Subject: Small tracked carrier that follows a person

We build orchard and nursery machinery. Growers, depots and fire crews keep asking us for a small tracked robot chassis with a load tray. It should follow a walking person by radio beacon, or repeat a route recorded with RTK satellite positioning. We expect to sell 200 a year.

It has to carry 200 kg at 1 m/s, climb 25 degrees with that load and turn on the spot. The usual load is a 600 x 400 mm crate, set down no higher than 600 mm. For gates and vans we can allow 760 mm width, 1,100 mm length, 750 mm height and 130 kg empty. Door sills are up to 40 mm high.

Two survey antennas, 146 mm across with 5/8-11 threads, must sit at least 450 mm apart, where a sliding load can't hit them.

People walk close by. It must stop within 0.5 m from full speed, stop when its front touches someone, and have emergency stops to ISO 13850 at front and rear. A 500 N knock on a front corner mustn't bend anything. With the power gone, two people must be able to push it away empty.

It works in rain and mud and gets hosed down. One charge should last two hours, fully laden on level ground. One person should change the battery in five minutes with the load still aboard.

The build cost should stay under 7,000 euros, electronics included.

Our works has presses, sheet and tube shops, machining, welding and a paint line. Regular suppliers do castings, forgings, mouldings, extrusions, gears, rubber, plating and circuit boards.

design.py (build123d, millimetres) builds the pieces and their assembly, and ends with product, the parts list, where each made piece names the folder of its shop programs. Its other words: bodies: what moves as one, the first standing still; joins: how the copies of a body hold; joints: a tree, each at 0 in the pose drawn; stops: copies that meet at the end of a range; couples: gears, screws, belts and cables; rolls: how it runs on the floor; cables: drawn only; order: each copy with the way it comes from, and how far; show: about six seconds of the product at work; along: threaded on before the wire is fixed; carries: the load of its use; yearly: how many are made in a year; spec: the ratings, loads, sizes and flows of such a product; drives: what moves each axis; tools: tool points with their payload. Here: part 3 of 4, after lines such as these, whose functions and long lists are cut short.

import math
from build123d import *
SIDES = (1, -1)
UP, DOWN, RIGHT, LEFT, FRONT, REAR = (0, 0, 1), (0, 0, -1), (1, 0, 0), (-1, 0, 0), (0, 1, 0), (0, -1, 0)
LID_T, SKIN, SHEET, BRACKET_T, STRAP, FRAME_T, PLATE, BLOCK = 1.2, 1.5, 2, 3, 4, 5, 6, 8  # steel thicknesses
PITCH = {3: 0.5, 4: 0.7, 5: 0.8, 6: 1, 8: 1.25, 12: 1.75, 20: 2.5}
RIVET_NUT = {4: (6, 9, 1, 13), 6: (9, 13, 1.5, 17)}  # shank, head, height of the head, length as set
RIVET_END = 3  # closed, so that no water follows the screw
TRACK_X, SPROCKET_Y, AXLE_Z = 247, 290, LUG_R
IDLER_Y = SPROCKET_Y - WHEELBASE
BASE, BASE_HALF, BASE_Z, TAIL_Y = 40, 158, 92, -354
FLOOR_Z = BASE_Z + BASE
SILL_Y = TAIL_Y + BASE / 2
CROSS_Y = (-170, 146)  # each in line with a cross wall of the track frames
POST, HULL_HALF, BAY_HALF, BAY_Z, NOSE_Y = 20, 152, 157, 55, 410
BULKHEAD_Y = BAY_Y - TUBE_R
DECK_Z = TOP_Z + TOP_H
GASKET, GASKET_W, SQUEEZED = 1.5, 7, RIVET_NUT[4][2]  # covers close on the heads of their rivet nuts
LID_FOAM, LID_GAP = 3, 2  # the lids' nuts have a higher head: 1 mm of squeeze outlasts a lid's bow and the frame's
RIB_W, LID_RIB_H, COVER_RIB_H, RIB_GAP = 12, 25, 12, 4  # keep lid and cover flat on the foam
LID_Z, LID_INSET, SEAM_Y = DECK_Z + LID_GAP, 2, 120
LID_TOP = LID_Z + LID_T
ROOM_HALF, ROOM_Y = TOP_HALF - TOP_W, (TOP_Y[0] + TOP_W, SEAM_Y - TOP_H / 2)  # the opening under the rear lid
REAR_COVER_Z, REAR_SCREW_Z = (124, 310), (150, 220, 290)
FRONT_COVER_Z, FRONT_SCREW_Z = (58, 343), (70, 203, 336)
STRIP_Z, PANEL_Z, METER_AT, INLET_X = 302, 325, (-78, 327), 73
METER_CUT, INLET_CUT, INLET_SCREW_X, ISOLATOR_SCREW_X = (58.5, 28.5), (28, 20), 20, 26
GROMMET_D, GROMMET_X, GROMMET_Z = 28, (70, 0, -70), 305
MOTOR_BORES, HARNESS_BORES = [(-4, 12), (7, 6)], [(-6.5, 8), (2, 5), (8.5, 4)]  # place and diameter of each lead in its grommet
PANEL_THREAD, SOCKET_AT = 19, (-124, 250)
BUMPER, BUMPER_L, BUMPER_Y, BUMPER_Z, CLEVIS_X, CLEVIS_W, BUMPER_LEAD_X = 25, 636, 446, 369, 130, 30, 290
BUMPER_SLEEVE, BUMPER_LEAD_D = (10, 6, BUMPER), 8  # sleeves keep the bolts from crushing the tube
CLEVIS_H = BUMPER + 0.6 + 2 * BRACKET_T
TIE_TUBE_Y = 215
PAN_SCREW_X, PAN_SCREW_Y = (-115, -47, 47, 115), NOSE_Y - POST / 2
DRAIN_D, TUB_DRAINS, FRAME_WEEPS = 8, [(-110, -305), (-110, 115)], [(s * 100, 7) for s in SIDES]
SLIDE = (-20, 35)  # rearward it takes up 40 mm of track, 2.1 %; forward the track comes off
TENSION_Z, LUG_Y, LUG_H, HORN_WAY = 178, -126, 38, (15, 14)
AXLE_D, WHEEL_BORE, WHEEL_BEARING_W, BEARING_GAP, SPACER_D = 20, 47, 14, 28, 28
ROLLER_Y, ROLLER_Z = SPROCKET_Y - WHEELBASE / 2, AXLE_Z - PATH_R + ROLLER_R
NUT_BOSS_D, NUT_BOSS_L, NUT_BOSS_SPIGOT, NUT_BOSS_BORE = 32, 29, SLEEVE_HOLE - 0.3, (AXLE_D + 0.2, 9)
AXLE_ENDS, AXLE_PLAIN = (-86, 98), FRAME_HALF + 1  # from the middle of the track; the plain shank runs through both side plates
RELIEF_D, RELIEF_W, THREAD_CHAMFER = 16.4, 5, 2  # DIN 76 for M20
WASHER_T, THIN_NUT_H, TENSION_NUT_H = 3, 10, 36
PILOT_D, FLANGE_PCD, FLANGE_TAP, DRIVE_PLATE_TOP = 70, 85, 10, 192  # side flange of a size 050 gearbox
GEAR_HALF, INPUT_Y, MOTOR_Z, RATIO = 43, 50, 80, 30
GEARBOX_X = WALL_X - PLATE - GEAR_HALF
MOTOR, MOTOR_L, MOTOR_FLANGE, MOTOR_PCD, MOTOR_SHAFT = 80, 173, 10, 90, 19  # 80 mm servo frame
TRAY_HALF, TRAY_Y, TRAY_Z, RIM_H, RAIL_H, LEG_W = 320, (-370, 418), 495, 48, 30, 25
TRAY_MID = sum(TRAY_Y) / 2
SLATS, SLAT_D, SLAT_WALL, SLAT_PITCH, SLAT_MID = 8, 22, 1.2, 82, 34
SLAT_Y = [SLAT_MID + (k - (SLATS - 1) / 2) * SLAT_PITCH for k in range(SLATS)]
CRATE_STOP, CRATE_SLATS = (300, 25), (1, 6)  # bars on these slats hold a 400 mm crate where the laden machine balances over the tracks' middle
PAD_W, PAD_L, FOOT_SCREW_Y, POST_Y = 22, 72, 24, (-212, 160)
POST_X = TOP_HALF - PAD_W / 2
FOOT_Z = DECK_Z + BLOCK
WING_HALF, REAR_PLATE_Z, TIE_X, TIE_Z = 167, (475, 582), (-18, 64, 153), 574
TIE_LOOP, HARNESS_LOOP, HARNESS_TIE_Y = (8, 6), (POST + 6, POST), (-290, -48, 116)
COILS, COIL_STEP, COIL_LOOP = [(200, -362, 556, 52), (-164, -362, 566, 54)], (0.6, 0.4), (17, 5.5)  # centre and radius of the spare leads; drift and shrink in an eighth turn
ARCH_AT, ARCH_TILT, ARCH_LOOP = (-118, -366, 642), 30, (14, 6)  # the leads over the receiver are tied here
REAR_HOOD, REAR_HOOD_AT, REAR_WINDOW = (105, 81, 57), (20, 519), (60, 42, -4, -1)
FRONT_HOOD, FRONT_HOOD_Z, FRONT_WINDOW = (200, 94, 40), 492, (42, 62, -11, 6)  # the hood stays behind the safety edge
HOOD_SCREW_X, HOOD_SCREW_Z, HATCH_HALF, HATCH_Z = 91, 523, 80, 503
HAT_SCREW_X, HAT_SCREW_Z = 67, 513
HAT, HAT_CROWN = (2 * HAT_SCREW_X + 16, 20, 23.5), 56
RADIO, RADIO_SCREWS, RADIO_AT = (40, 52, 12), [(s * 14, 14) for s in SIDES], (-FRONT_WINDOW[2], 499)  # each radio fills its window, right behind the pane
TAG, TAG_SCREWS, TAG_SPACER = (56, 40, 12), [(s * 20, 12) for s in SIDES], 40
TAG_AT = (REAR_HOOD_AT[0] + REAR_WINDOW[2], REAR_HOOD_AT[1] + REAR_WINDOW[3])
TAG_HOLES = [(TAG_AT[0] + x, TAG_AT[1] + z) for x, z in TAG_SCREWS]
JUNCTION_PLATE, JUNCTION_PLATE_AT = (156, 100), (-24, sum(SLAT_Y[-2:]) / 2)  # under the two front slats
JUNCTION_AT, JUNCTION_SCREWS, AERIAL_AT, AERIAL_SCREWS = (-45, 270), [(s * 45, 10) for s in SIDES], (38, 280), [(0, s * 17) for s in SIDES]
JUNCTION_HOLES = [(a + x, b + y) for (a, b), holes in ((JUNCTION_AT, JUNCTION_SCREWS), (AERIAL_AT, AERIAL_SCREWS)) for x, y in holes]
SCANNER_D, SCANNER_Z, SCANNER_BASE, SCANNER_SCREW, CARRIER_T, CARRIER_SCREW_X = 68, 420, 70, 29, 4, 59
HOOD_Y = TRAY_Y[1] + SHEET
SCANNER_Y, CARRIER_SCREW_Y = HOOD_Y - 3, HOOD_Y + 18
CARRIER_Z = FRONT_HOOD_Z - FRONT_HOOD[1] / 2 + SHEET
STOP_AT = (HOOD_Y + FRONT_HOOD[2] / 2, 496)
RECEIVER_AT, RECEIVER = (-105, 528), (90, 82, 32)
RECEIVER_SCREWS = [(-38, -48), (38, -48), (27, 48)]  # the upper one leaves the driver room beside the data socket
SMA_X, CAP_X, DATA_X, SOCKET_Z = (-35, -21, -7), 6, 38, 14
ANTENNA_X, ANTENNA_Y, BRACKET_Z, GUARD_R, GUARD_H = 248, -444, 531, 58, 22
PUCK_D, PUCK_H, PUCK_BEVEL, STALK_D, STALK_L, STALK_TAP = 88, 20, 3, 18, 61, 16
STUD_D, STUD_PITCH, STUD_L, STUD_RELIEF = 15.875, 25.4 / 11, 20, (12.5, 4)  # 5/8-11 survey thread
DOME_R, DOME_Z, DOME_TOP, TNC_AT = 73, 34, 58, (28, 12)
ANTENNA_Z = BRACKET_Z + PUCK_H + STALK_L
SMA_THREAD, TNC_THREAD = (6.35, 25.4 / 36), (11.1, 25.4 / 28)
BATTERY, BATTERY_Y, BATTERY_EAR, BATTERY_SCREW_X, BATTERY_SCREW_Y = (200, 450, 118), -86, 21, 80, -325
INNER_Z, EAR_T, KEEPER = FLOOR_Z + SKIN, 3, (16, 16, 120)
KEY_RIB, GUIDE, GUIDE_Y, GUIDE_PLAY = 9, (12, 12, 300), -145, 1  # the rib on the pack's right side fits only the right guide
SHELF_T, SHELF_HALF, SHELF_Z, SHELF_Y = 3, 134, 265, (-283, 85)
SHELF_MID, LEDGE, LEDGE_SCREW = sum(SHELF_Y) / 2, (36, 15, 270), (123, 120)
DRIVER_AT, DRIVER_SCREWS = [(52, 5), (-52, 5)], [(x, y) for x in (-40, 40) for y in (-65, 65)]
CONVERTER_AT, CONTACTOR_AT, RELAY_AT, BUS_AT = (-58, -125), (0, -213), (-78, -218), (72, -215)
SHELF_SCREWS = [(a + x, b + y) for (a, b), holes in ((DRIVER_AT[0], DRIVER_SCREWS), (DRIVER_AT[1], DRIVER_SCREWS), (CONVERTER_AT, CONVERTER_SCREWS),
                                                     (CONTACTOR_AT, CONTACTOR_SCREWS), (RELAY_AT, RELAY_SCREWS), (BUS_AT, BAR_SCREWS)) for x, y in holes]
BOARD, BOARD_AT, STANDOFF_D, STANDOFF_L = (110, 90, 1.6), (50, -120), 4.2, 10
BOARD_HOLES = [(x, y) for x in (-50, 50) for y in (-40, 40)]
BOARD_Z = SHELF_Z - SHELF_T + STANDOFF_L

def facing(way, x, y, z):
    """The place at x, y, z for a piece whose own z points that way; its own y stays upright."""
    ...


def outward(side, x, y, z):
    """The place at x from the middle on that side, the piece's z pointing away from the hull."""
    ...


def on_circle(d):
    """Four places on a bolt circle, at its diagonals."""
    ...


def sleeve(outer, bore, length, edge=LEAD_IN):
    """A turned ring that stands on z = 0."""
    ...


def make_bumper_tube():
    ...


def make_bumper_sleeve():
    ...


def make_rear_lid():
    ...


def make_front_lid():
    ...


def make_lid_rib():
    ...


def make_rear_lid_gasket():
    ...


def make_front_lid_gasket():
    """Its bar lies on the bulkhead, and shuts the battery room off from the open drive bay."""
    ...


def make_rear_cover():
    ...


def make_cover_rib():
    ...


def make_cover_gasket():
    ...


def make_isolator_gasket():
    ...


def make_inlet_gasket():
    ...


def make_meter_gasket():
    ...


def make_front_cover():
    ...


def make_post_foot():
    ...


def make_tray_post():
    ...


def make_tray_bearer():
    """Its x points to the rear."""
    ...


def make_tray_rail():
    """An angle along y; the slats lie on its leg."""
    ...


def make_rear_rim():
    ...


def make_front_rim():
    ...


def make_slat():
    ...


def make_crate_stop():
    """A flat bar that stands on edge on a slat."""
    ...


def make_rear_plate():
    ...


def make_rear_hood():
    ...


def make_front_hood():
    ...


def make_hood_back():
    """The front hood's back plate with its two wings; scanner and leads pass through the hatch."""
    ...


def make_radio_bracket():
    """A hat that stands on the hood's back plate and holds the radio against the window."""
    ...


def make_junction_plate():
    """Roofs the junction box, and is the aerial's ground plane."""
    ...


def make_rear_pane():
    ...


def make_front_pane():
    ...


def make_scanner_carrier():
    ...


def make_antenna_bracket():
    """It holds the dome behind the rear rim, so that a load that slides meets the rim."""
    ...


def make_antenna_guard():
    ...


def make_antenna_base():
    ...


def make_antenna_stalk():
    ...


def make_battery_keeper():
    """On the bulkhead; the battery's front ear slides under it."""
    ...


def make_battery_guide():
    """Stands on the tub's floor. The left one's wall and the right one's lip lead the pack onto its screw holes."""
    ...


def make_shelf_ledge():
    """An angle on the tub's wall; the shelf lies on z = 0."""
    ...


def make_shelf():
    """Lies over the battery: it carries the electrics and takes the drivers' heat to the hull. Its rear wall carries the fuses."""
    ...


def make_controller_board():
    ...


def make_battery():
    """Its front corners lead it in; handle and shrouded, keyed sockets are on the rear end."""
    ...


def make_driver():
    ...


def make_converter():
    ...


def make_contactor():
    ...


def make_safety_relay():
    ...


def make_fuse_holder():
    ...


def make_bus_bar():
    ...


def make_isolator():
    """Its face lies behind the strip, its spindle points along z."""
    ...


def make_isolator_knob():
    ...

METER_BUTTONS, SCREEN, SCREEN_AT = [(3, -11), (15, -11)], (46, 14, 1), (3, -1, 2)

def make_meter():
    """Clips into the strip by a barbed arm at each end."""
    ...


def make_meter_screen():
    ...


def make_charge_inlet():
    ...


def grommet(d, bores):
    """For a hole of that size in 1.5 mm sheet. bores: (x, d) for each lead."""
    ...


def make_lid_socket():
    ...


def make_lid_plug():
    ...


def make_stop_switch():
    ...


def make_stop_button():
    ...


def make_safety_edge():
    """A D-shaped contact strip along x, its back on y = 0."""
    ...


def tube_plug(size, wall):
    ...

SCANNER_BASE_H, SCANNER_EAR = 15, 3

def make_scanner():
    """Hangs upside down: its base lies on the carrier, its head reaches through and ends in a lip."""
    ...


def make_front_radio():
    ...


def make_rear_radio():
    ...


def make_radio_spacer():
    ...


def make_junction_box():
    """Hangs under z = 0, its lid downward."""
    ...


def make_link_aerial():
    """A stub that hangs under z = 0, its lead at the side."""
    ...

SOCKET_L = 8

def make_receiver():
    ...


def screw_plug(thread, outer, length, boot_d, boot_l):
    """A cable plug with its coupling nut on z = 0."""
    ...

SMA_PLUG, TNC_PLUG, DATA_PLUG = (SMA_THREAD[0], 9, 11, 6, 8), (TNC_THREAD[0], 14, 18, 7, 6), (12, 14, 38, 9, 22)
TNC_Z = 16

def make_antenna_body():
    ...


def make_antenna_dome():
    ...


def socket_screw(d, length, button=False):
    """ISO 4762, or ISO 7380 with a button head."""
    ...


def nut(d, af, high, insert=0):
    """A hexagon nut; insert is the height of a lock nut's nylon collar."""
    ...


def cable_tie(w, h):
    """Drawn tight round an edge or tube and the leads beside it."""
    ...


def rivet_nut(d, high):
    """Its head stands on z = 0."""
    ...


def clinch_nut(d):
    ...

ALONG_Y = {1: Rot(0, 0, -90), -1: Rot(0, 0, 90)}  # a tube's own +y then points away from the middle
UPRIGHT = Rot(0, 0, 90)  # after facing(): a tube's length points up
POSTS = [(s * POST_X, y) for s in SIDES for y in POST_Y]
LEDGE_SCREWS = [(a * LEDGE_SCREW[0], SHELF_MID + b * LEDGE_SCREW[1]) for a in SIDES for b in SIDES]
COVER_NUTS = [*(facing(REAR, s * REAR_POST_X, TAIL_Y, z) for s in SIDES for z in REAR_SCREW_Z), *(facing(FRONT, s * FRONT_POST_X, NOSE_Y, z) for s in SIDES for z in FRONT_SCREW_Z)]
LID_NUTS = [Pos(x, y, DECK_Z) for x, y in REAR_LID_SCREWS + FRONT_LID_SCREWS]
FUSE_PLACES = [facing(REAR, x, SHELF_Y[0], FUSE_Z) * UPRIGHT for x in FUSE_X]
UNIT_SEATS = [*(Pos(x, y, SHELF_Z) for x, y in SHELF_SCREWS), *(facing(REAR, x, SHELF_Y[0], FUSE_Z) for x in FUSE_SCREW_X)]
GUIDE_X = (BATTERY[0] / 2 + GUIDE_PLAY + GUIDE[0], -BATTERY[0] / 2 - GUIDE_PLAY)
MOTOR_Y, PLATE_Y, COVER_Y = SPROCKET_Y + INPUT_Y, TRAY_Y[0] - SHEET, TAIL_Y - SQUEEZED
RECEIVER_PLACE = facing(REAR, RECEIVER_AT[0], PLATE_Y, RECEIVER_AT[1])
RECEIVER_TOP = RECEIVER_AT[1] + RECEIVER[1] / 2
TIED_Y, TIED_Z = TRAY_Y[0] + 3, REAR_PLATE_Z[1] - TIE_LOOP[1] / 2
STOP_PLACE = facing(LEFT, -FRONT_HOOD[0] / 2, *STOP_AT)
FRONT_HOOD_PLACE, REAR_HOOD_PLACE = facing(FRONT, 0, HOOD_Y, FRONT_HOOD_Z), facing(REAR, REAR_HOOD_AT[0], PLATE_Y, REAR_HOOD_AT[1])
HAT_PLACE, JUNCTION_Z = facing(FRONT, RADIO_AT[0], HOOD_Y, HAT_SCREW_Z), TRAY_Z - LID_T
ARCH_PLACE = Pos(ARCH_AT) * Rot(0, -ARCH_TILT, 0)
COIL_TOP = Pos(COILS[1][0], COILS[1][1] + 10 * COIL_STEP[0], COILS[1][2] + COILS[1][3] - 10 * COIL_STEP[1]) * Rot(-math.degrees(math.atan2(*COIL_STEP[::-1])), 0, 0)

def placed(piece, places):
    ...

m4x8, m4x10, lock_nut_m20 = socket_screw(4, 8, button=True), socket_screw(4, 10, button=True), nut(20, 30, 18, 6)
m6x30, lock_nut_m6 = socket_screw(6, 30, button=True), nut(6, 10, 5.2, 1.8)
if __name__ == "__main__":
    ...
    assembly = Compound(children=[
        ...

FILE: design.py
        *placed(m6x30, [Pos(x, TIE_TUBE_Y, DRIVE_PLATE_TOP + EAR_T) for x in PAN_SCREW_X[::3]]),  # Resistor screw
        *placed(lock_nut_m6, [facing(DOWN, x, TIE_TUBE_Y, DRIVE_PLATE_TOP - POST) for x in PAN_SCREW_X[::3]]),  # Resistor nut
        Pos(0, BATTERY_Y, INNER_Z) * make_battery(),  # Battery-1
        Pos(0, BULKHEAD_Y - SKIN, INNER_Z + EAR_T + 0.5) * Rot(0, 0, 90) * Rot(180, 0, 0) * make_battery_keeper(),  # Battery keeper-1
        *placed(make_battery_guide(), [Pos(x, GUIDE_Y, INNER_Z + GUIDE[1]) for x in GUIDE_X]),  # Battery guide
        *placed(grommet(DRAIN_D, []), [Pos(x, y, FLOOR_Z) for x, y in TUB_DRAINS]),  # Drain grommet
        *placed(rivet_nut(6, RIVET_NUT[6][2]), [Pos(s * BATTERY_SCREW_X, BATTERY_SCREW_Y, FLOOR_Z) for s in SIDES]),  # Battery nut
        *placed(socket_screw(6, 16), [Pos(s * BATTERY_SCREW_X, BATTERY_SCREW_Y, INNER_Z + EAR_T) for s in SIDES]),  # Battery screw
        *placed(make_shelf_ledge(), [Pos(s * (HULL_HALF - SKIN), SHELF_MID, SHELF_Z - SHELF_T) * Rot(0, 0, 90 - 90 * s) for s in SIDES]),  # Shelf ledge
        Pos(0, SHELF_MID, SHELF_Z) * make_shelf(),  # Shelf-1
        *placed(clinch_nut(4), [facing(DOWN, x, y, SHELF_Z - SHELF_T - SHEET) for x, y in LEDGE_SCREWS]),  # Ledge nut
        *placed(m4x8, [Pos(x, y, SHELF_Z) for x, y in LEDGE_SCREWS]),  # Shelf screw
        *placed(clinch_nut(4), [seat * facing(DOWN, 0, 0, -SHELF_T) for seat in UNIT_SEATS]),  # Shelf nut
        *placed(make_driver(), [Pos(*at, SHELF_Z) for at in DRIVER_AT]),  # Driver
        Pos(*CONVERTER_AT, SHELF_Z) * make_converter(),  # Converter-1
        Pos(*CONTACTOR_AT, SHELF_Z) * make_contactor(),  # Contactor-1
        Pos(*RELAY_AT, SHELF_Z) * make_safety_relay(),  # Safety relay-1
        FUSE_PLACES[0] * make_fuse_holder(),  # Fuse holder-1
        FUSE_PLACES[1] * make_fuse_holder(),  # Auxiliary fuse-1
        Pos(*BUS_AT, SHELF_Z) * make_bus_bar(),  # Bus bar-1
        *placed(m4x8, [seat * Pos(0, 0, EAR_T) for seat in UNIT_SEATS]),  # Unit screw
        *placed(sleeve(STANDOFF_D, 3, STANDOFF_L, 0), [Pos(BOARD_AT[0] + x, BOARD_AT[1] + y, SHELF_Z - SHELF_T) for x, y in BOARD_HOLES]),  # Standoff
        Pos(*BOARD_AT, BOARD_Z) * make_controller_board(),  # Controller board-1
        *placed(socket_screw(3, 8), [Pos(BOARD_AT[0] + x, BOARD_AT[1] + y, BOARD_Z + BOARD[2]) for x, y in BOARD_HOLES]),  # Board screw
        *placed(grommet(GROMMET_D, MOTOR_BORES), [facing(REAR, s * GROMMET_X[0], BULKHEAD_Y, GROMMET_Z) * Rot(0, 0, 90 - 90 * s) for s in SIDES]),  # Motor grommet
        facing(REAR, GROMMET_X[1], BULKHEAD_Y, GROMMET_Z) * grommet(GROMMET_D, HARNESS_BORES),  # Harness grommet-1
        facing(REAR, BUMPER_LEAD_X, BUMPER_Y - BUMPER / 2 + SKIN, BUMPER_Z) * grommet(BUMPER_LEAD_D, [(0, HARNESS_BORES[2][1])]),  # Bumper grommet-1
        facing(REAR, 0, TAIL_Y + SHEET, PANEL_Z) * make_isolator_gasket(),  # Isolator gasket-1
        facing(REAR, 0, TAIL_Y + SHEET, PANEL_Z) * make_isolator(),  # Isolator-1
        facing(REAR, 0, TAIL_Y + SHEET, PANEL_Z) * make_isolator_knob(),  # Isolator knob-1
        *placed(socket_screw(5, 10, button=True), [facing(REAR, s * ISOLATOR_SCREW_X, TAIL_Y, PANEL_Z) for s in SIDES]),  # Isolator screw
        facing(REAR, METER_AT[0], TAIL_Y, METER_AT[1]) * make_meter_gasket(),  # Meter gasket-1
        facing(REAR, METER_AT[0], COVER_Y, METER_AT[1]) * make_meter(),  # Meter-1
        facing(REAR, METER_AT[0], COVER_Y, METER_AT[1]) * Pos(*SCREEN_AT) * make_meter_screen(),  # Meter screen-1
        facing(REAR, INLET_X, TAIL_Y, PANEL_Z) * make_inlet_gasket(),  # Inlet gasket-1
        facing(REAR, INLET_X, COVER_Y, PANEL_Z) * make_charge_inlet(),  # Charge inlet-1
        *placed(socket_screw(3, 12, button=True), [facing(REAR, INLET_X + s * INLET_SCREW_X, COVER_Y - EAR_T, PANEL_Z) for s in SIDES]),  # Inlet screw
        *placed(nut(3, 5.5, 2.4, 1.6), [facing(FRONT, INLET_X + s * INLET_SCREW_X, TAIL_Y + SHEET, PANEL_Z) * Rot(0, 0, 30) for s in SIDES]),  # Inlet nut
        facing(REAR, 0, TAIL_Y, REAR_COVER_Z[0]) * make_cover_gasket(),  # Cover gasket-1
        facing(REAR, 0, COVER_Y, REAR_COVER_Z[0]) * make_rear_cover(),  # Rear cover-1
        *placed(make_cover_rib(), [facing(REAR, 0, COVER_Y, z) * Rot(0, 0, s * 90) for s, z in zip(SIDES, (STRIP_Z - RIB_GAP, FLOOR_Z + 2 * RIB_GAP))]),  # Cover rib
        facing(FRONT, 0, NOSE_Y + SQUEEZED, FRONT_COVER_Z[0]) * make_front_cover(),  # Front cover-1
        *placed(rivet_nut(4, SQUEEZED), COVER_NUTS),  # Cover nut
        *placed(m4x10, [place * Pos(0, 0, SQUEEZED + LID_T) for place in COVER_NUTS]),  # Cover screw
        Pos(0, SEAM_Y, DECK_Z) * make_rear_lid_gasket(),  # Rear lid gasket-1
        Pos(0, SEAM_Y, DECK_Z) * make_front_lid_gasket(),  # Front lid gasket-1
        Pos(0, SEAM_Y, LID_Z) * make_rear_lid(),  # Rear lid-1
        Pos(0, SEAM_Y, LID_Z) * make_front_lid(),  # Front lid-1
        *placed(make_lid_rib(), [Pos(s * (ROOM_HALF - RIB_GAP), sum(ROOM_Y) / 2, LID_Z) * Rot(0, 0, 90 - 90 * s) for s in SIDES]),  # Lid rib
        *placed(rivet_nut(4, LID_GAP), LID_NUTS),  # Lid nut
        *placed(m4x10, [place * Pos(0, 0, LID_GAP + LID_T) for place in LID_NUTS]),  # Lid screw
        Pos(*SOCKET_AT, LID_TOP) * make_lid_socket(),  # Lid socket-1
        Pos(*SOCKET_AT, LID_TOP) * make_lid_plug(),  # Lid plug-1
        *placed(nut(PANEL_THREAD, 22, 3), [facing(DOWN, *SOCKET_AT, LID_Z), facing(RIGHT, SHEET - FRONT_HOOD[0] / 2, *STOP_AT)]),  # Panel nut
        Pos(0, BUMPER_Y, BUMPER_Z) * make_bumper_tube(),  # Bumper tube-1
        Pos(0, BUMPER_Y + BUMPER / 2, BUMPER_Z) * make_safety_edge(),  # Safety edge-1
        *placed(tube_plug(BUMPER, SKIN), [outward(s, BUMPER_L / 2, BUMPER_Y, BUMPER_Z) for s in SIDES]),  # Tube plug
        *placed(tube_plug(BASE, SKIN), [outward(s, BASE_HALF, SILL_Y, BASE_Z + BASE / 2) for s in SIDES]),  # Sill plug
        *placed(socket_screw(5, 40, button=True), [facing(DOWN, s * CLEVIS_X, BUMPER_Y, BUMPER_Z - CLEVIS_H / 2) for s in SIDES]),  # Bumper screw
        *placed(nut(5, 8, 4.7, 1.5), [Pos(s * CLEVIS_X, BUMPER_Y, BUMPER_Z + CLEVIS_H / 2) for s in SIDES]),  # Bumper nut
        *placed(make_bumper_sleeve(), [Pos(s * CLEVIS_X, BUMPER_Y, BUMPER_Z - BUMPER / 2) for s in SIDES]),  # Bumper sleeve
        *placed(make_post_foot(), [Pos(x, y, FOOT_Z) for x, y in POSTS]),  # Post foot
        *placed(socket_screw(6, 12), [Pos(x, y + s * FOOT_SCREW_Y, FOOT_Z + PLATE) for x, y in POSTS for s in SIDES]),  # Foot screw
        *placed(make_tray_post(), [facing(REAR, x, y, (FOOT_Z + PLATE + TRAY_Z - POST) / 2) * UPRIGHT for x, y in POSTS]),  # Tray post
        *placed(make_tray_bearer(), [Pos(s * POST_X, TRAY_MID, TRAY_Z - POST / 2) * ALONG_Y[1] for s in SIDES]),  # Tray bearer
        *placed(make_tray_rail(), [Pos(s * TRAY_HALF, TRAY_MID, TRAY_Z) * Rot(0, 0, 90 - 90 * s) for s in SIDES]),  # Tray rail
        Pos(0, TRAY_Y[0], TRAY_Z) * make_rear_rim(),  # Rear rim-1
        Pos(0, TRAY_Y[1], TRAY_Z) * Rot(0, 0, 180) * make_front_rim(),  # Front rim-1
        *placed(make_slat(), [facing(RIGHT, 2 * SHEET - TRAY_HALF, y, TRAY_Z + SLAT_D / 2) for y in SLAT_Y]),  # Slat
        *placed(make_crate_stop(), [facing(REAR, 0, SLAT_Y[k - 1], TRAY_Z + SLAT_D) for k in CRATE_SLATS]),  # Crate stop
        facing(REAR, 0, TRAY_Y[0], REAR_PLATE_Z[0]) * make_rear_plate(),  # Rear plate-1
        *placed(cable_tie(*TIE_LOOP), [Pos(x, PLATE_Y + TIE_LOOP[0] / 2, TIED_Z) for x in TIE_X]),  # Cable tie
        *placed(cable_tie(*HARNESS_LOOP), [Pos((HARNESS_LOOP[0] - POST) / 2 - POST_X, y, TRAY_Z - POST / 2) * ALONG_Y[1] for y in HARNESS_TIE_Y]),  # Harness tie
        ARCH_PLACE * cable_tie(*ARCH_LOOP),  # Bundle tie-1
        COIL_TOP * cable_tie(*COIL_LOOP),  # Coil tie-1
        Pos(*JUNCTION_PLATE_AT, TRAY_Z) * make_junction_plate(),  # Junction plate-1
        *placed(clinch_nut(4), [Pos(x, y, TRAY_Z) for x, y in JUNCTION_HOLES]),  # Junction nut
        Pos(*JUNCTION_AT, JUNCTION_Z) * make_junction_box(),  # Junction box-1
        Pos(*AERIAL_AT, JUNCTION_Z) * make_link_aerial(),  # Link aerial-1
        *placed(m4x8, [facing(DOWN, x, y, JUNCTION_Z - EAR_T) for x, y in JUNCTION_HOLES]),  # Junction screw
        REAR_HOOD_PLACE * make_rear_hood(),  # Rear hood-1
        REAR_HOOD_PLACE * Pos(*REAR_WINDOW[2:], REAR_HOOD[2] - SHEET) * make_rear_pane(),  # Rear pane-1
        facing(REAR, TAG_AT[0], PLATE_Y - TAG_SPACER, TAG_AT[1]) * make_rear_radio(),  # Rear radio-1
        *placed(make_radio_spacer(), [facing(REAR, x, PLATE_Y, z) for x, z in TAG_HOLES]),  # Radio spacer

        facing(REAR, 0, HOOD_Y, FRONT_HOOD_Z) * make_hood_back(),  # Hood back-1
        FRONT_HOOD_PLACE * make_front_hood(),  # Front hood-1
        FRONT_HOOD_PLACE * Pos(*FRONT_WINDOW[2:], FRONT_HOOD[2] - SHEET) * make_front_pane(),  # Front pane-1
        HAT_PLACE * make_radio_bracket(),  # Radio bracket-1
        *placed(clinch_nut(4), [HAT_PLACE * Pos(s * HAT_SCREW_X, 0, SKIN) for s in SIDES]),  # Bracket nut
        facing(FRONT, RADIO_AT[0], HOOD_Y + HAT[2], RADIO_AT[1]) * make_front_radio(),  # Front radio-1
        *placed(m4x8, [HAT_PLACE * facing(DOWN, x, 0, HAT[2] - SKIN) for x, _ in RADIO_SCREWS]),  # Module screw
        *placed(m4x10, [facing(FRONT, x, TRAY_Y[0] + SHEET, z) for x, z in TAG_HOLES]),  # Radio screw
        *placed(m4x10, [HAT_PLACE * facing(DOWN, s * HAT_SCREW_X, 0, -SHEET) for s in SIDES]),  # Radio screw
        *placed(socket_screw(5, 8, button=True), [facing(REAR, s * HOOD_SCREW_X, TRAY_Y[1] - SHEET, HOOD_SCREW_Z) for s in SIDES]),  # Hood screw
        *placed(clinch_nut(5), [facing(FRONT, s * HOOD_SCREW_X, HOOD_Y, HOOD_SCREW_Z) for s in SIDES]),  # Hood nut
        Pos(0, SCANNER_Y, CARRIER_Z) * make_scanner_carrier(),  # Scanner carrier-1
        Pos(0, SCANNER_Y, CARRIER_Z + CARRIER_T) * make_scanner(),  # Scanner-1
        *placed(socket_screw(3, 6), [Pos(a * SCANNER_SCREW, SCANNER_Y + b * SCANNER_SCREW, CARRIER_Z + CARRIER_T + SCANNER_EAR) for a in SIDES for b in SIDES]),  # Scanner screw
        *placed(socket_screw(4, 6), [facing(DOWN, s * CARRIER_SCREW_X, CARRIER_SCREW_Y, CARRIER_Z - SHEET) for s in SIDES]),  # Carrier screw
        STOP_PLACE * make_stop_switch(),  # Stop switch-1
        STOP_PLACE * make_stop_button(),  # Stop button-1
        RECEIVER_PLACE * make_receiver(),  # Receiver-1
        *placed(socket_screw(4, 12, button=True), [RECEIVER_PLACE * Pos(x, y, EAR_T) for x, y in RECEIVER_SCREWS]),  # Receiver screw
        *placed(nut(4, 7, 3.2, 1.8), [RECEIVER_PLACE * facing(DOWN, x, y, -SHEET) for x, y in RECEIVER_SCREWS]),  # Receiver nut
        *placed(screw_plug(*SMA_PLUG), [Pos(RECEIVER_AT[0] + x, PLATE_Y - SOCKET_Z, RECEIVER_TOP) for x in SMA_X]),  # SMA plug
        Pos(RECEIVER_AT[0] + DATA_X, PLATE_Y - SOCKET_Z, RECEIVER_TOP) * screw_plug(*DATA_PLUG),  # Data plug-1
        *placed(make_antenna_bracket(), [Pos(s * ANTENNA_X, ANTENNA_Y, BRACKET_Z) for s in SIDES]),  # Antenna bracket
        *placed(make_antenna_guard(), [Pos(s * ANTENNA_X, ANTENNA_Y, BRACKET_Z) for s in SIDES]),  # Antenna guard
        *placed(make_antenna_base(), [Pos(s * ANTENNA_X, ANTENNA_Y, BRACKET_Z) for s in SIDES]),  # Antenna base
        *placed(make_antenna_stalk(), [Pos(s * ANTENNA_X, ANTENNA_Y, BRACKET_Z + PUCK_H) for s in SIDES]),  # Antenna stalk
        *placed(socket_screw(8, 35, button=True), [facing(DOWN, s * ANTENNA_X, ANTENNA_Y, BRACKET_Z - SHEET) for s in SIDES]),  # Stalk screw
        *placed(make_antenna_body(), [Pos(s * ANTENNA_X, ANTENNA_Y, ANTENNA_Z) for s in SIDES]),  # Antenna body
        *placed(make_antenna_dome(), [Pos(s * ANTENNA_X, ANTENNA_Y, ANTENNA_Z) for s in SIDES]),  # Antenna dome
        *placed(screw_plug(*TNC_PLUG), [facing(DOWN, s * ANTENNA_X + TNC_AT[0], ANTENNA_Y + TNC_AT[1], ANTENNA_Z + TNC_Z) for s in SIDES]),  # TNC plug
    ])


# The product

BLACK, ZINC, STEEL = "#2d3034 paint", "zinc steel", "mild steel S235"


def made(material, finish, *names, **more):
    return {name: {"folder": name.lower().replace(" ", "_"), "material": material, "finish": finish, **more} for name in names}


def bought(what, finish, material, grams, *threads, **more):
    return {"bought": what, "finish": finish, "material": material, "grams": grams, **({"threads": list(threads)} if threads else {}), **more}


def thread(d, start, end, male=False, pitch=None):
    return {"male": male, "d": d, "pitch": pitch or PITCH[d], "from": list(start), "to": list(end)}


def copies(name, *numbers):
    return [f"{name}-{n}" for n in numbers]


def every(name, count):
    return copies(name, *range(1, count + 1))


def share(name, k, each=2):
    """The k-th set of so many copies."""
    return copies(name, *range(each * (k - 1) + 1, each * k + 1))


def joined(how, one, *others):
    return [[one, other, how] for other in others]


def put(what, way=None, travel=60, **more):
    return {"put": [what] if isinstance(what, str) else list(what), **({"from": list(way), "travel": travel} if way else {}), **more}


def group(name, steps, way=None, travel=60, **more):
    return [{"group": name, "steps": steps}, put("@" + name, way, travel, **more)]


GEARBOX = "hypoid gearbox size 050, 30:1, 130 N m, 90 % efficient, 25 mm hollow output, 80 mm servo flange"
SERVO = "brushless servo motor 48 V 1000 W 3.2 N m 3000 rpm, IP65, with 2.5 N m spring-applied 24 V brake and hand release, Hall sensors and encoder"
ISOLATOR, METER, STOP = "battery isolator 125 A, push off, pull on, with two auxiliary contacts", "battery meter 48 V, clip-in", "emergency stop button 19 mm, 2 NC, 5 A"
BRIGHT_SCREWS = ("Cover screw", "Inlet screw", "Isolator screw", "Radio screw", "Guide screw", "Bumper screw", "Foot screw", "Stalk screw", "Pan screw")
ANTENNA = "GNSS survey antenna 146 mm, 5/8-11, TNC"

PIECES = {
    **made(STEEL, BLACK, "Rear sill", "Rear rail", "Front rail", "Cross member", "Rear post", "Front post", "Bay tie", "Top rail", "Top end", "Top nose", "Lid bearer", "Tub", "Bulkhead",
           "Battery keeper", "Shelf ledge", "Control strip", "Drive plate", "Belly pan", "Post pad", "Clevis", "Outer plate", "Inner plate", "Frame deck", "Frame web",
           "Tension lug", "Fork cheek", "Fork bridge", "Bumper tube", "Rear cover", "Cover rib", "Front cover", "Rear lid", "Lid rib", "Front lid",
           "Post foot", "Tray post", "Tray bearer", "Tray rail", "Rear rim", "Front rim", "Slat", "Rear plate", "Rear hood", "Hood back", "Front hood",
           "Antenna bracket", "Antenna guard", "Battery guide", "Junction plate", "Radio bracket", "Crate stop"),
    **made(STEEL, BLACK, "Roller boss", threads=[thread(AXLE_D, (0, 0, NUT_BOSS_BORE[1]), (0, 0, NUT_BOSS_L))]),
    **made("ductile iron", "#222427 paint", "Sprocket", "Idler"),
    **made("steel C45", ZINC, "Roller", "Idler axle"),
    **made("steel C45", "blackened steel", "Roller axle", threads=[thread(AXLE_D, (0, 0, -AXLE_PLAIN - RELIEF_W), (0, 0, AXLE_ENDS[0]), True)]),
    **made("steel C45", "blackened steel", "Roller sleeve"),
    **made(STEEL, ZINC, "Wheel spacer", "Idler collar", "Roller collar", "Sprocket washer", "Bumper sleeve", "Scanner carrier"),
    **made("alloy steel 42CrMo4", "blackened steel", "Drive shaft"),
    **made("aluminium 6061-T6", BLACK, "Bearing housing"),
    **made("aluminium 6061-T6", "aluminium", "Antenna base"),
    **made("aluminium 5052-H32", "aluminium", "Shelf"),
    **made("stainless steel 303", "stainless steel", "Antenna stalk", threads=[thread(STUD_D, (0, 0, STALK_L + STUD_RELIEF[1]), (0, 0, STALK_L + STUD_L), True, STUD_PITCH)]),
    **made("acrylic", "#050506 plastic", "Rear pane", "Front pane"),
    **made("foam", "black rubber", "Cover gasket", "Rear lid gasket", "Front lid gasket", "Isolator gasket", "Meter gasket", "Inlet gasket"),
    **made("FR4", "green plastic", "Controller board"),
    "Track": bought("endless rubber track 148 x 60 x 32 with forged inserts and steel cord", "#25272b rubber", "rubber NR", 9700),
    "Gearbox case": bought(GEARBOX, "#5c636b paint", "aluminium A380", 2300,
                           *(thread(8, (s * GEAR_HALF, y, z), (s * (GEAR_HALF - FLANGE_TAP), y, z)) for s in SIDES for y, z in on_circle(FLANGE_PCD)),
                           *(thread(6, (x, INPUT_Y + y, MOTOR_Z), (x, INPUT_Y + y, MOTOR_Z - 10)) for x, y in on_circle(MOTOR_PCD))),
    "Output wheel": bought(GEARBOX, "steel", "case-hardening steel 16MnCr5", 1300),
    "Input pinion": bought(GEARBOX, "steel", "case-hardening steel 16MnCr5", 500),
    "Motor stator": bought(SERVO, "#24282d paint", "aluminium 6063-T6", 2620),
    "Motor rotor": bought(SERVO, "steel", "steel C45", 980),
    "Battery": bought("lithium battery pack 48 V 30 Ah 80 A in an aluminium case, with handle, key rib, shrouded sockets, protection board, thermistors and fused charge port", "#27508c paint", "aluminium 5052-H32", 11000),
    "Driver": bought("servo driver 48 V 30 A, 60 A peak, CAN, with precharge, chopper, brake output and inputs for safe torque off, quick stop and forward limit", "#1c1d20 paint", "aluminium 6063-T6", 480),
    "Converter": bought("DC-DC converter 48 V to 24 V 5 A", "aluminium", "aluminium A380", 220),
    "Contactor": bought("sealed DC contactor 100 A with mirror contact, coil 24 V 6 W", "black plastic", "PA6-GF30 V0", 190),
    "Safety relay": bought("safety relay 24 V 3 W, two channels with cross-fault test and monitored start, instant and 1 s delayed contacts 4 A", "#e2b81c plastic", "PA6-GF30 V0", 240),
    "Brake resistor": bought("brake resistor 4.7 ohm 300 W in an aluminium case, IP65", "#24282d paint", "aluminium 6063-T6", 560),
    "Junction box": bought("junction box IP66 with terminals and six cable glands", "#1c1d20 plastic", "PC", 120),
    "Link aerial": bought("LTE stub aerial for a metal plate, 700 to 2700 MHz, IP67", "black plastic", "ASA", 35),
    "Fuse holder": bought("stud fuse holder with fuse 80 A 58 V", "#a02018 plastic", "PA6-GF30 V0", 70),
    "Auxiliary fuse": bought("stud fuse holder with fuse 5 A 58 V", "black plastic", "PA6-GF30 V0", 60),
    "Bus bar": bought("bus bar 150 A with three studs", "black plastic", "PA6-GF30 V0", 80),
    "Isolator": bought(ISOLATOR, "black plastic", "PA6-GF30 V0", 330, thread(8, (0, 0, 14), (0, 0, 26), male=True),
                       *(thread(5, (s * ISOLATOR_SCREW_X, 0, 0), (s * ISOLATOR_SCREW_X, 0, -10)) for s in SIDES)),
    "Isolator knob": bought("mushroom knob 58 mm, M8", "#f2461e plastic", "PA6", 40, thread(8, (0, 0, 14), (0, 0, 26))),
    "Meter": bought(METER, "#1c1d20 plastic", "ABS", 20),
    "Meter screen": bought(METER, "#dfe8e4 plastic", "acrylic", 2),
    "Charge inlet": bought("charging socket 58 V 10 A with sprung cap", "#1c1d20 plastic", "PA6", 20),
    "Motor grommet": bought("split cable grommet 28 x 1.5, bores 12 and 6", "black rubber", "rubber EPDM", 4),
    "Harness grommet": bought("split cable grommet 28 x 1.5, bores 8, 5 and 4", "black rubber", "rubber EPDM", 4),
    "Bumper grommet": bought("cable grommet 4 x 8 x 1.5", "black rubber", "rubber EPDM", 0.5),
    "Drain grommet": bought("drain grommet 8 x 1.5 with a one-way slit", "black rubber", "rubber EPDM", 0.5),
    "Lid socket": bought("round panel socket 20 mm, 12 poles, 5 A, IP67", "chrome", "zinc", 18, thread(PANEL_THREAD, (0, 0, 0), (0, 0, -12), True, 1), thread(PANEL_THREAD, (0, 0, 2), (0, 0, 10), True, 1)),
    "Lid plug": bought("round keyed cable plug 20 mm with gland, 12 poles, 5 A, IP67", "chrome", "zinc", 30, thread(PANEL_THREAD, (0, 0, 2), (0, 0, 10), pitch=1)),
    "Panel nut": bought("panel nut M19 x 1", "chrome", "brass C360", 4, thread(PANEL_THREAD, (0, 0, 0), (0, 0, 3), pitch=1)),
    "Stop switch": bought(STOP, "chrome", "stainless steel 304", 30, thread(PANEL_THREAD, (0, 0, 0), (0, 0, -14), True, 1)),
    "Stop button": bought(STOP, "#d8281e paint", "aluminium 6061-T6", 12),
    "Safety edge": bought("self-adhesive safety contact strip 25 x 21 with 8k2 end resistor, 5 V", "#2c3035 rubber", "rubber EPDM", 230),
    "Tube plug": bought("ribbed plug for 25 mm square tube", "#1c1d20 plastic", "LDPE", 3),
    "Sill plug": bought("ribbed plug for 40 mm square tube", "#1c1d20 plastic", "LDPE", 7),
    "Scanner": bought("360 degree laser scanner, outdoor, RS-232, 24 V 2 W", "#101012 plastic", "PC", 190),
    "Front radio": bought("UWB beacon base with bearing measurement, CAN, 24 V 1 W", "black plastic", "ABS", 30, *(thread(4, (*at, 0), (*at, 8)) for at in RADIO_SCREWS)),
    "Rear radio": bought("UWB beacon anchor, CAN, 24 V 1 W", "black plastic", "ABS", 30, *(thread(4, (*at, 0), (*at, 8)) for at in TAG_SCREWS)),
    "Radio spacer": bought("hexagon spacer M4 x 40, male and female", ZINC, STEEL, 12, thread(4, (0, 0, 0), (0, 0, 10)), thread(4, (0, 0, TAG_SPACER), (0, 0, TAG_SPACER + 6), True)),
    "Receiver": bought("dual-antenna RTK receiver with LTE modem, RS-232, 24 V 4 W", "#d4d6d9 paint", "aluminium 6063-T6", 300,
                       *(thread(d, (x, RECEIVER[1] / 2, SOCKET_Z), (x, RECEIVER[1] / 2 + SOCKET_L, SOCKET_Z), True, pitch) for x, (d, pitch) in [*((x, SMA_THREAD) for x in SMA_X), (DATA_X, (12, 1))])),
    "SMA plug": bought("SMA cable plug", "brass", "brass C360", 4, thread(SMA_THREAD[0], (0, 0, 0), (0, 0, SOCKET_L), pitch=SMA_THREAD[1])),
    "TNC plug": bought("TNC cable plug", "chrome", "brass C360", 14, thread(TNC_THREAD[0], (0, 0, 0), (0, 0, SOCKET_L), pitch=TNC_THREAD[1])),
    "Data plug": bought("M12 keyed cable plug, 8 poles", "chrome", "zinc", 25, thread(12, (0, 0, 0), (0, 0, SOCKET_L), pitch=1)),
    "Antenna body": bought(ANTENNA, "#1c1d20 paint", "aluminium A380", 300, thread(STUD_D, (0, 0, 0), (0, 0, STUD_L + 2), pitch=STUD_PITCH),
                           thread(TNC_THREAD[0], (*TNC_AT, TNC_Z), (*TNC_AT, TNC_Z - SOCKET_L), True, TNC_THREAD[1])),
    "Antenna dome": bought(ANTENNA, "#f2f2f2 plastic", "ASA", 80),
    "Wheel circlip": bought("circlip DIN 472 47 x 1.75", "blackened steel", "spring steel", 8, flexible=True),
    "Housing circlip": bought("circlip DIN 472 52 x 2", "blackened steel", "spring steel", 9, flexible=True),
    "Shaft circlip": bought("circlip DIN 471 25 x 1.2", "blackened steel", "spring steel", 2, flexible=True),
    "Shaft seal": bought("double-lip shaft seal 35 x 52 x 7", "black rubber", "rubber NBR", 12),
    "Wheel seal": bought("double-lip shaft seal 28 x 47 x 5", "black rubber", "rubber NBR", 9),
    "Tension nut": bought("long nut DIN 6334 M12 x 36", ZINC, STEEL, 55, thread(12, (0, 0, 0), (0, 0, TENSION_NUT_H))),
    **{name: bought(f"blind rivet nut M{d}, flat head {high} mm, knurled, closed end", ZINC, STEEL, grams, thread(d, (0, 0, high), (0, 0, RIVET_END - RIVET_NUT[d][3])))
       for name, d, high, grams in (("Cover nut", 4, SQUEEZED, 2), ("Lid nut", 4, LID_GAP, 2), ("Battery nut", 6, RIVET_NUT[6][2], 6))},
    "Key": bought("parallel key DIN 6885 A 8 x 7 x 40", "steel", "steel C45", 17),
    **{name: bought("cable tie 2.5 x 100, cut short", "#1c1d20 plastic", "PA6", 0.2, flexible=True) for name in ("Cable tie", "Bundle tie", "Coil tie")},
    "Harness tie": bought("cable tie 2.5 x 160, cut short", "#1c1d20 plastic", "PA6", 0.4, flexible=True),
    # All ball bearings are the sealed kind, 2RS.
    **{name: {"bought": size, **({"finish": ZINC} if name in BRIGHT_SCREWS else {})} for size, names in {
        "BEARING 6204": ("Wheel bearing outer", "Wheel bearing inner"), "BEARING 6205": ("Drive bearing outer", "Drive bearing inner"),
        "ISO7089 M20": ("Axle washer",), "ISO4035 M20": ("Axle thin nut",), "ISO7040 M20": ("Axle nut", "Axle lock nut", "Sprocket nut"),
        "ISO4017 M12x120": ("Tension screw",), "ISO4032 M12": ("Fork nut",), "ISO7380 M8x10": ("Guide screw",), "ISO7380 M8x35": ("Stalk screw",),
        "ISO4762 M8x25": ("Housing screw",), "ISO4762 M6x20": ("Motor screw",), "ISO4762 M6x16": ("Battery screw",), "ISO4762 M6x12": ("Foot screw",),
        "ISO7380 M6x30": ("Pan screw", "Resistor screw"), "ISO7040 M6": ("Pan nut", "Resistor nut"),
        "ISO7380 M5x40": ("Bumper screw",), "ISO7380 M5x10": ("Isolator screw",), "ISO7380 M5x8": ("Hood screw",), "ISO7040 M5": ("Bumper nut",), "CLINCH M5": ("Hood nut",),
        "ISO7380 M4x12": ("Receiver screw",), "ISO7380 M4x10": ("Cover screw", "Lid screw", "Radio screw"), "ISO7380 M4x8": ("Unit screw", "Shelf screw", "Module screw", "Junction screw"),
        "ISO4762 M4x6": ("Carrier screw",), "ISO10511 M4": ("Receiver nut",), "CLINCH M4": ("Shelf nut", "Ledge nut", "Bracket nut", "Junction nut"),
        "ISO7380 M3x12": ("Inlet screw",), "ISO4762 M3x8": ("Board screw",), "ISO4762 M3x6": ("Scanner screw",), "ISO10511 M3": ("Inlet nut",), "STANDOFF M3x10": ("Standoff",)}.items() for name in names},
}

BODIES, JOINTS, COUPLES, STOPS, DRIVES = {"hull": []}, [], [], [], []
# Welds are MIG fillets or stitches, on lids and covers spot welds, all made before the powder coat; the seams round the battery room are welded tight.
# Every screw that has no lock nut goes in with medium thread locker.
JOINS = [
    *joined("weld", "Rear sill-1", *every("Rear rail", 2), *every("Rear post", 2), "Tub-1"),
    *joined("weld", "Cross member-1", *every("Rear rail", 2), *every("Front rail", 2), *every("Inner plate", 2)),
    *joined("weld", "Cross member-2", *every("Front rail", 2), *every("Inner plate", 2), *every("Drive plate", 2), "Belly pan-1", "Bulkhead-1"),
    *joined("weld", "Tub-1", *every("Rear rail", 2), *every("Front rail", 2), *every("Cross member", 2), *every("Rear post", 2), *every("Top rail", 2),
            *every("Shelf ledge", 2), *every("Battery guide", 2), "Bulkhead-1"),
    *joined("weld", "Belly pan-1", *every("Drive plate", 2)), *joined("weld", "Bay tie-2", *every("Drive plate", 2)), *joined("weld", "Bulkhead-1", "Battery keeper-1"),
    *joined("weld", "Rear lid-1", *every("Lid rib", 2)), *joined("weld", "Rear cover-1", *every("Cover rib", 2)),
    *joined("weld", "Top end-1", *every("Top rail", 2), *every("Rear post", 2), "Control strip-1"),
    *joined("weld", "Top nose-1", *every("Top rail", 2), *every("Front post", 2), *every("Clevis", 2)),
    *joined("weld", "Rear rim-1", *every("Tray rail", 2), *every("Tray bearer", 2), "Rear plate-1", *every("Antenna bracket", 2)),
    *joined("weld", "Front rim-1", *every("Tray rail", 2), *every("Tray bearer", 2)),
    *joined("weld", "Rear plate-1", "Rear hood-1"), *joined("weld", "Hood back-1", "Front hood-1"), *joined("weld", "Junction plate-1", *copies("Slat", SLATS - 1, SLATS)),
    *([f"Slat-{k}", f"Crate stop-{n}", "weld"] for n, k in enumerate(CRATE_SLATS, 1)),
    *joined("glue", "Rear hood-1", "Rear pane-1"), *joined("glue", "Front hood-1", "Front pane-1"), *joined("glue", "Bumper tube-1", "Safety edge-1"),
    *joined("glue", "Top rail-1", "Rear lid gasket-1", "Front lid gasket-1"), *joined("glue", "Rear post-1", "Cover gasket-1"),  # the foam is self-adhesive
    *joined("glue", "Control strip-1", "Isolator gasket-1", "Meter gasket-1", "Inlet gasket-1"),
    *joined("press", "Bumper tube-1", *every("Tube plug", 2)), *joined("press", "Rear sill-1", *every("Sill plug", 2)), *joined("press", "Shelf-1", *every("Standoff", 4)),
    *joined("press", "Shelf-1", *every("Shelf nut", len(UNIT_SEATS))), *joined("press", "Hood back-1", *every("Hood nut", 2)),
    *joined("press", "Radio bracket-1", *every("Bracket nut", 2)), *joined("press", "Junction plate-1", *every("Junction nut", 4)),
    *joined("crimp", "Rear sill-1", *every("Battery nut", 2)), *joined("crimp", "Top end-1", *copies("Lid nut", 1, 2, 3)), *joined("crimp", "Top nose-1", *copies("Lid nut", 7, 8)),
    *joined("crimp", "Lid bearer-1", *copies("Lid nut", 4, 5, 6, 9, 10, 11)),
    *joined("snap", "Control strip-1", "Meter-1"), *joined("snap", "Bulkhead-1", *every("Motor grommet", 2), "Harness grommet-1"), *joined("snap", "Bumper tube-1", "Bumper grommet-1"),
    *joined("snap", "Tub-1", *every("Drain grommet", 2)), *joined("tie", "Rear plate-1", *every("Cable tie", 3)), *joined("tie", "Tray bearer-2", *every("Harness tie", 3)),
]
RUNNING_GEAR, FRAME_STEPS, LEDGE_STEPS, TRAY_STEPS = [], [], [], []


def wheel_steps(name, k, out, back):
    """Circlips, spacer, bearings and seals of the k-th wheel."""
    clips, outers, inners, seals = (share(part, k) for part in ("Wheel circlip", "Wheel bearing outer", "Wheel bearing inner", "Wheel seal"))
    return [put(name), put(clips[1], back), put(f"Wheel spacer-{k}", out, 80), put(clips[0], out), put([outers[1], inners[1]], back), put([outers[0], inners[0]], out),
            put(seals[0], out), put(seals[1], back)]


for k, (side, hand) in enumerate(zip(SIDES, ("right", "left")), 1):
    out, back, x = (side, 0, 0), (-side, 0, 0), side * TRACK_X
    outer_plate, inner_plate = f"Outer plate-{k}", f"Inner plate-{k}"
    drive, rotor, slide, adjuster, idler, roller = (f"{hand} {name}" for name in ("sprocket", "motor", "slide", "tension nut", "idler", "roller"))
    BODIES[drive] = [*(f"{name}-{k}" for name in ("Drive shaft", "Sprocket", "Sprocket washer", "Sprocket nut", "Drive bearing inner", "Shaft circlip", "Output wheel")), *share("Key", k)]
    BODIES[rotor] = [f"Motor rotor-{k}", f"Input pinion-{k}"]
    BODIES[slide] = [*(f"{name}-{k}" for name in ("Fork bridge", "Idler axle", "Wheel spacer", "Axle nut", "Axle thin nut", "Axle lock nut", "Tension screw", "Fork nut")),
                     *copies("Axle washer", k, k + 2), *share("Fork cheek", k), *share("Idler collar", k), *share("Wheel bearing inner", k)]
    BODIES[adjuster] = [f"Tension nut-{k}"]
    BODIES[idler] = [f"Idler-{k}", *share("Wheel circlip", k), *share("Wheel bearing outer", k), *share("Wheel seal", k)]
    BODIES[roller] = [f"Roller-{k}", *share("Wheel circlip", k + 2), *share("Wheel bearing outer", k + 2), *share("Wheel seal", k + 2)]
    JOINTS += [
        {"name": drive, "type": "hinge", "on": "hull", "moves": drive, "at": [x, SPROCKET_Y, AXLE_Z], "axis": LEFT},
        {"name": rotor, "type": "hinge", "on": "hull", "moves": rotor, "at": [side * GEARBOX_X, MOTOR_Y, AXLE_Z + MOTOR_Z], "axis": UP},
        {"name": adjuster, "type": "hinge", "on": "hull", "moves": adjuster, "at": [x, (CROSS_Y[0] + LUG_Y) / 2, TENSION_Z], "axis": REAR, "range": [round(v / PITCH[12] * 360) for v in SLIDE]},
        {"name": slide, "type": "slide", "on": "hull", "moves": slide, "at": [x, IDLER_Y, AXLE_Z], "axis": FRONT, "range": SLIDE, "holds_by": [f"Axle washer-{k + 2}", outer_plate]},
        {"name": idler, "type": "hinge", "on": slide, "moves": idler, "at": [x, IDLER_Y, AXLE_Z], "axis": LEFT},
        {"name": roller, "type": "hinge", "on": "hull", "moves": roller, "at": [x, ROLLER_Y, ROLLER_Z], "axis": LEFT},
    ]
    COUPLES += [
        {"follows": rotor, "drive": drive, "ratio": RATIO, "between": [f"Input pinion-{k}", f"Output wheel-{k}"], "unit": True},
        {"follows": idler, "drive": drive, "between": [f"Idler-{k}", f"Sprocket-{k}"], "belt": f"Track-{k}"},
        {"follows": roller, "drive": drive, "between": [f"Roller-{k}", f"Sprocket-{k}"], "belt": f"Track-{k}"},
        {"follows": slide, "drive": adjuster, "ratio": PITCH[12] / 360, "between": [f"Tension screw-{k}", f"Tension nut-{k}"]},
    ]
    STOPS += [{"joint": slide, "at": end, "between": [f"Fork cheek-{2 * k - 1}", f"Guide screw-{k}"]} for end in SLIDE]
    # 3.2 N m x 30 x 0.9 = 86 N m rated; the driver limits the peak to the gearbox's 130. 2730 rpm gives 1 m/s.
    # Laden, 320 kg: 25 degrees ask for 85 N m, a turn on the spot for 90. A brake holds 83 N m against 70 on 25 degrees.
    # With the load's centre 150 over the slats it tips at 0.6 g; the brakes give 0.47 g, and a stop's ramp 0.13 g. Full speed is allowed up to 15 degrees.
    # Between 15 and 25 degrees the tilt sensor holds it to 0.3 m/s.
    DRIVES += [{"joint": drive, "by": [f"Motor stator-{k}", f"Motor rotor-{k}"], "rated": 86, "peak": 130, "speed": 546, "brake": True}]
    JOINS += [
        *(join for plate in (outer_plate, inner_plate) for join in joined("weld", plate, f"Frame deck-{k}", f"Frame web-{k}", f"Tension lug-{k}")),
        *joined("weld", inner_plate, f"Roller boss-{k}"),
        *joined("weld", f"Frame deck-{k}", f"Tension lug-{k}"), *joined("weld", f"Fork bridge-{k}", *share("Fork cheek", k)), *joined("weld", f"Front post-{k}", f"Drive plate-{k}", "Bay tie-1"),
        *joined("crimp", f"Rear post-{k}", *share("Cover nut", k, 3)), *joined("crimp", f"Front post-{k}", *share("Cover nut", k + 2, 3)),
        *joined("press", f"Shelf ledge-{k}", *share("Ledge nut", k)),
        *joined("weld", f"Top rail-{k}", "Lid bearer-1", "Bulkhead-1", *share("Post pad", k)), *joined("weld", f"Rear post-{k}", "Control strip-1", f"Top rail-{k}"),
        *joined("weld", f"Tray bearer-{k}", *share("Tray post", k), *every("Slat", SLATS)), *joined("weld", f"Tray rail-{k}", *every("Slat", SLATS)),
        *([foot, post, "weld"] for foot, post in zip(share("Post foot", k), share("Tray post", k))), *joined("weld", f"Antenna bracket-{k}", f"Antenna guard-{k}"),
        *(join for name, n in (("Idler", k), ("Roller", k + 2)) for how, part in (("press", "Wheel bearing outer"), ("press", "Wheel seal"), ("snap", "Wheel circlip"))
          for join in joined(how, f"{name}-{k}", *share(part, n))),
        *joined("press", f"Bearing housing-{k}", f"Drive bearing outer-{k}", f"Shaft seal-{k}"), *joined("snap", f"Bearing housing-{k}", f"Housing circlip-{k}"),
        *joined("press", f"Drive shaft-{k}", f"Drive bearing inner-{k}"), *joined("snap", f"Drive shaft-{k}", f"Shaft circlip-{k}"),
    ]
    FRAME_STEPS += group(f"{hand} track frame", [put(inner_plate), put(f"Roller boss-{k}", back), put(f"Frame deck-{k}", out), put(outer_plate, out),
                                                 put(f"Frame web-{k}", UP, 90), put(f"Tension lug-{k}", UP)], out)
    LEDGE_STEPS += group(f"{hand} ledge", [put(f"Shelf ledge-{k}"), put(share("Ledge nut", k), DOWN, 20)], UP, 100)
    RUNNING_GEAR += [
        *group(f"{hand} gearmotor", [put([f"Gearbox case-{k}", f"Output wheel-{k}", f"Input pinion-{k}"]), put([f"Motor stator-{k}", f"Motor rotor-{k}"], UP),
                                     put(share("Motor screw", k, 4), UP, 170)], path=[[-side * 6, 0, 0], [0, 0, 340]]),
        # The bearing is pressed in by its outer ring; its inner ring stands on a tube while the shaft is pressed through.
        *group(f"{hand} output", [put(f"Bearing housing-{k}"), put([f"Drive bearing outer-{k}", f"Drive bearing inner-{k}"], back, 90), put(f"Housing circlip-{k}", back, 70),
                                  put(f"Drive shaft-{k}", out, 190), put(f"Shaft circlip-{k}", back, 160), put(f"Shaft seal-{k}", out, 110), put(share("Key", k), UP, 20)], out, 260),
        put(share("Housing screw", k, 4), out), put(f"Sprocket-{k}", out, 100), put(f"Sprocket washer-{k}", out), put(f"Sprocket nut-{k}", out),
        *group(f"{hand} roller set", [*wheel_steps(f"Roller-{k}", k + 2, out, back), put(f"Roller collar-{k}", back)], DOWN, 100), put(f"Roller sleeve-{k}", out),
        put(f"Roller axle-{k}", out, 180), put(f"Tension nut-{k}", UP, 40),
        *group(f"{hand} idler set", [put(f"Fork bridge-{k}"), put(share("Fork cheek", k), UP), put(f"Tension screw-{k}", REAR, 130), put(f"Fork nut-{k}", FRONT, 130),
                                     *group(f"{hand} idler wheel", [*wheel_steps(f"Idler-{k}", k, out, back), put(f"Idler collar-{2 * k - 1}", out), put(f"Idler collar-{2 * k}", back)], REAR, 130),
                                     put(f"Idler axle-{k}", out, 190), put(f"Axle washer-{k}", back), put(f"Axle nut-{k}", back)], REAR, 330),
        put(f"Guide screw-{k}", out), put(f"Axle washer-{k + 2}", out), put(f"Axle thin nut-{k}", out), put(f"Axle lock nut-{k}", out),
    ]
    TRAY_STEPS += [put(f"Antenna base-{k}", UP), put(f"Stalk screw-{k}", DOWN), put(f"Antenna stalk-{k}", UP), put([f"Antenna body-{k}", f"Antenna dome-{k}"], UP), put(f"TNC plug-{k}", DOWN, 12)]

(FLOOR_NUTS, WALL_NUTS), (FLOOR_SCREWS, WALL_SCREWS) = ((names[:len(SHELF_SCREWS)], names[len(SHELF_SCREWS):])
                                                        for names in (every("Shelf nut", len(UNIT_SEATS)), every("Unit screw", len(UNIT_SEATS))))
ORDER = [
    put("Rear sill-1"), put(every("Rear rail", 2), UP), put("Cross member-1", UP), put(every("Front rail", 2), UP), put("Cross member-2", UP),
    put(every("Drive plate", 2), FRONT), put("Belly pan-1", DOWN), put("Bay tie-2", UP), put(every("Front post", 2), FRONT), put("Bay tie-1", FRONT), put(every("Rear post", 2), UP),
    put("Tub-1", UP, 230), put(every("Battery guide", 2), UP), *LEDGE_STEPS, *group("bulkhead", [put("Bulkhead-1"), put("Battery keeper-1", REAR)], UP, 260), put("Control strip-1", REAR),
    *group("top frame", [put("Top end-1"), put(every("Top rail", 2), UP), put("Top nose-1", UP), put("Lid bearer-1", UP), put(every("Post pad", 4), UP), put(every("Clevis", 2), FRONT)], UP),
    *FRAME_STEPS, put(every("Battery nut", 2), UP, 30), put(every("Lid nut", len(LID_NUTS)), UP, 30), put(share("Cover nut", 1, 6), REAR), put(share("Cover nut", 2, 6), FRONT),
    *(put(f"Sill plug-{k}", path=[[s * 14, 0, 0], [0, -80, 0]]) for k, s in enumerate(SIDES, 1)),  # from the rear, between sill and track frame
    put(every("Pan screw", 4), DOWN), put(every("Pan nut", 4), UP), *RUNNING_GEAR,
    put("Brake resistor-1", UP, 220), put(every("Resistor screw", 2), UP), put(every("Resistor nut", 2), path=[[0, 0, -12], [0, -33, 0], [0, 0, 260]]),
    put(every("Track", 2), in_place="wound"),  # each is endless, and is levered on with its idler slid right forward
    put([*every("Motor grommet", 2), "Harness grommet-1"], FRONT), put(every("Drain grommet", 2), DOWN), put("Battery-1", REAR, 520), put(every("Battery screw", 2), UP, 30),
    put("Isolator gasket-1", FRONT, 20), put(["Meter gasket-1", "Inlet gasket-1"], REAR),
    put(["Meter-1", "Meter screen-1"], REAR), put("Charge inlet-1", REAR), put(every("Inlet screw", 2), REAR), put(every("Inlet nut", 2), FRONT, 30),
    *group("electrics", [put("Shelf-1"), put([*every("Standoff", 4), *FLOOR_NUTS], DOWN, 20), put(WALL_NUTS, FRONT, 20),
                         put([*every("Driver", 2), "Converter-1", "Contactor-1", "Safety relay-1", "Bus bar-1"], UP), put(FLOOR_SCREWS, UP),
                         put(["Fuse holder-1", "Auxiliary fuse-1"], REAR), put(WALL_SCREWS, REAR), put("Controller board-1", UP), put(every("Board screw", 4), UP)], UP, 280),
    put(every("Shelf screw", 4), UP, 30), put("Isolator-1", FRONT, 40), put(every("Isolator screw", 2), REAR), put("Isolator knob-1", REAR),
    *group("bumper", [put("Bumper tube-1"), put(every("Bumper sleeve", 2), UP), put("Bumper grommet-1", REAR), put("Tube plug-1", RIGHT), put("Tube plug-2", LEFT), put("Safety edge-1", FRONT)], FRONT),
    put(every("Bumper screw", 2), DOWN), put(every("Bumper nut", 2), UP),
    put("Cover gasket-1", path=[[0, -5, 0], [0, 0, -200]]), *group("rear cover", [put("Rear cover-1"), put(every("Cover rib", 2), FRONT)], path=[[0, -15, 0], [0, 0, -200]]),
    put(share("Cover screw", 1, 6), REAR), put("Front cover-1", FRONT, 40), put(share("Cover screw", 2, 6), FRONT),
    put(["Rear lid gasket-1", "Front lid gasket-1"], UP), *group("rear lid", [put("Rear lid-1"), put(every("Lid rib", 2), DOWN)], UP),
    *group("front lid", [put("Front lid-1"), put("Lid socket-1", UP), put("Panel nut-1", DOWN)], UP), put(every("Lid screw", len(LID_NUTS)), UP), put("Lid plug-1", UP),
    *group("tray", [put("Rear rim-1"), put(every("Tray bearer", 2), DOWN), put(every("Tray rail", 2), DOWN), put("Front rim-1", UP), put(every("Slat", SLATS), UP), put(every("Crate stop", 2), UP),
                    put(every("Tray post", 4), DOWN), put(every("Post foot", 4), DOWN), put("Rear plate-1", REAR), put("Rear hood-1", REAR),
                    put(every("Antenna bracket", 2), REAR), put(every("Antenna guard", 2), UP),
                    *group("junction plate", [put("Junction plate-1"), put(every("Junction nut", 4), UP, 20)], DOWN),
                    put(["Junction box-1", "Link aerial-1"], DOWN), put(every("Junction screw", 4), DOWN)], UP, 100),
    put(every("Foot screw", 8), UP, 20), put("Rear pane-1", DOWN, 70),
    *group("rear radio", [put("Rear radio-1"), put(every("Radio spacer", 2), FRONT)], DOWN, 90), put(share("Radio screw", 1), FRONT),
    *group("scanner hood", [put("Hood back-1"), put(every("Hood nut", 2), FRONT), put("Front hood-1", FRONT), put("Front pane-1", path=[[0, -20, 0], [0, 0, -13], [0, -90, 0]]),
                            put(["Stop switch-1", "Stop button-1"], LEFT), put("Panel nut-2", path=[[40, 0, 0], [0, 0, -22], [0, -80, 0]]),
                            *group("front radio", [put("Radio bracket-1"), put(every("Bracket nut", 2), FRONT, 30), put("Front radio-1", FRONT), put(every("Module screw", 2), REAR)],
                                   path=[[-RADIO_AT[0], 0, 0], [0, 0, -21], [0, -60, 0]]), put(share("Radio screw", 2), REAR),
                            *group("scanner", [put("Scanner carrier-1"), put("Scanner-1", UP), put(every("Scanner screw", 4), UP)], REAR, 80),
                            put(every("Carrier screw", 2), DOWN)], FRONT),
    put(every("Hood screw", 2), REAR, 30), put("Receiver-1", REAR), put(every("Receiver screw", 3), REAR),
    put(share("Receiver nut", 1), path=[[0, 20, 0], [0, 0, -30], [0, -150, 0]]), put("Receiver nut-3", FRONT, 20),
    put([*every("SMA plug", 3), "Data plug-1"], UP), *TRAY_STEPS,
    put([*every("Cable tie", 3), *every("Harness tie", 3), "Bundle tie-1", "Coil tie-1"], in_place="tied"),
]


def bent(d, corners):
    """Points and headings of a cable that runs from corner to corner, each corner rounded as widely as its legs allow."""
    points = [Vector(c) for c in corners]
    legs = [b - a for a, b in zip(points, points[1:])]
    free = [leg.length * (1 if k in (0, len(legs) - 1) else 0.5) for k, leg in enumerate(legs)]
    run = [(points[0], legs[0])]
    for k, corner in enumerate(points[1:-1]):
        reach = min(free[k], free[k + 1], 12 * d)
        for at, way in ((corner - legs[k].normalized() * reach, legs[k]), (corner + legs[k + 1].normalized() * reach, legs[k + 1])):
            if min((at - run[-1][0]).length, (at - points[-1]).length) > d:
                run.append((at, way))
    return [*run, (points[-1], legs[-1])]


def cable(d, colour, *runs):
    return {"d": d, "finish": colour + " rubber", "through": [["hull", [round(v, 2) for v in at], [round(v, 3) for v in way.normalized()]] for run in runs for at, way in run]}


def lead(d, colour, *corners):
    return cable(d, colour, bent(d, corners))
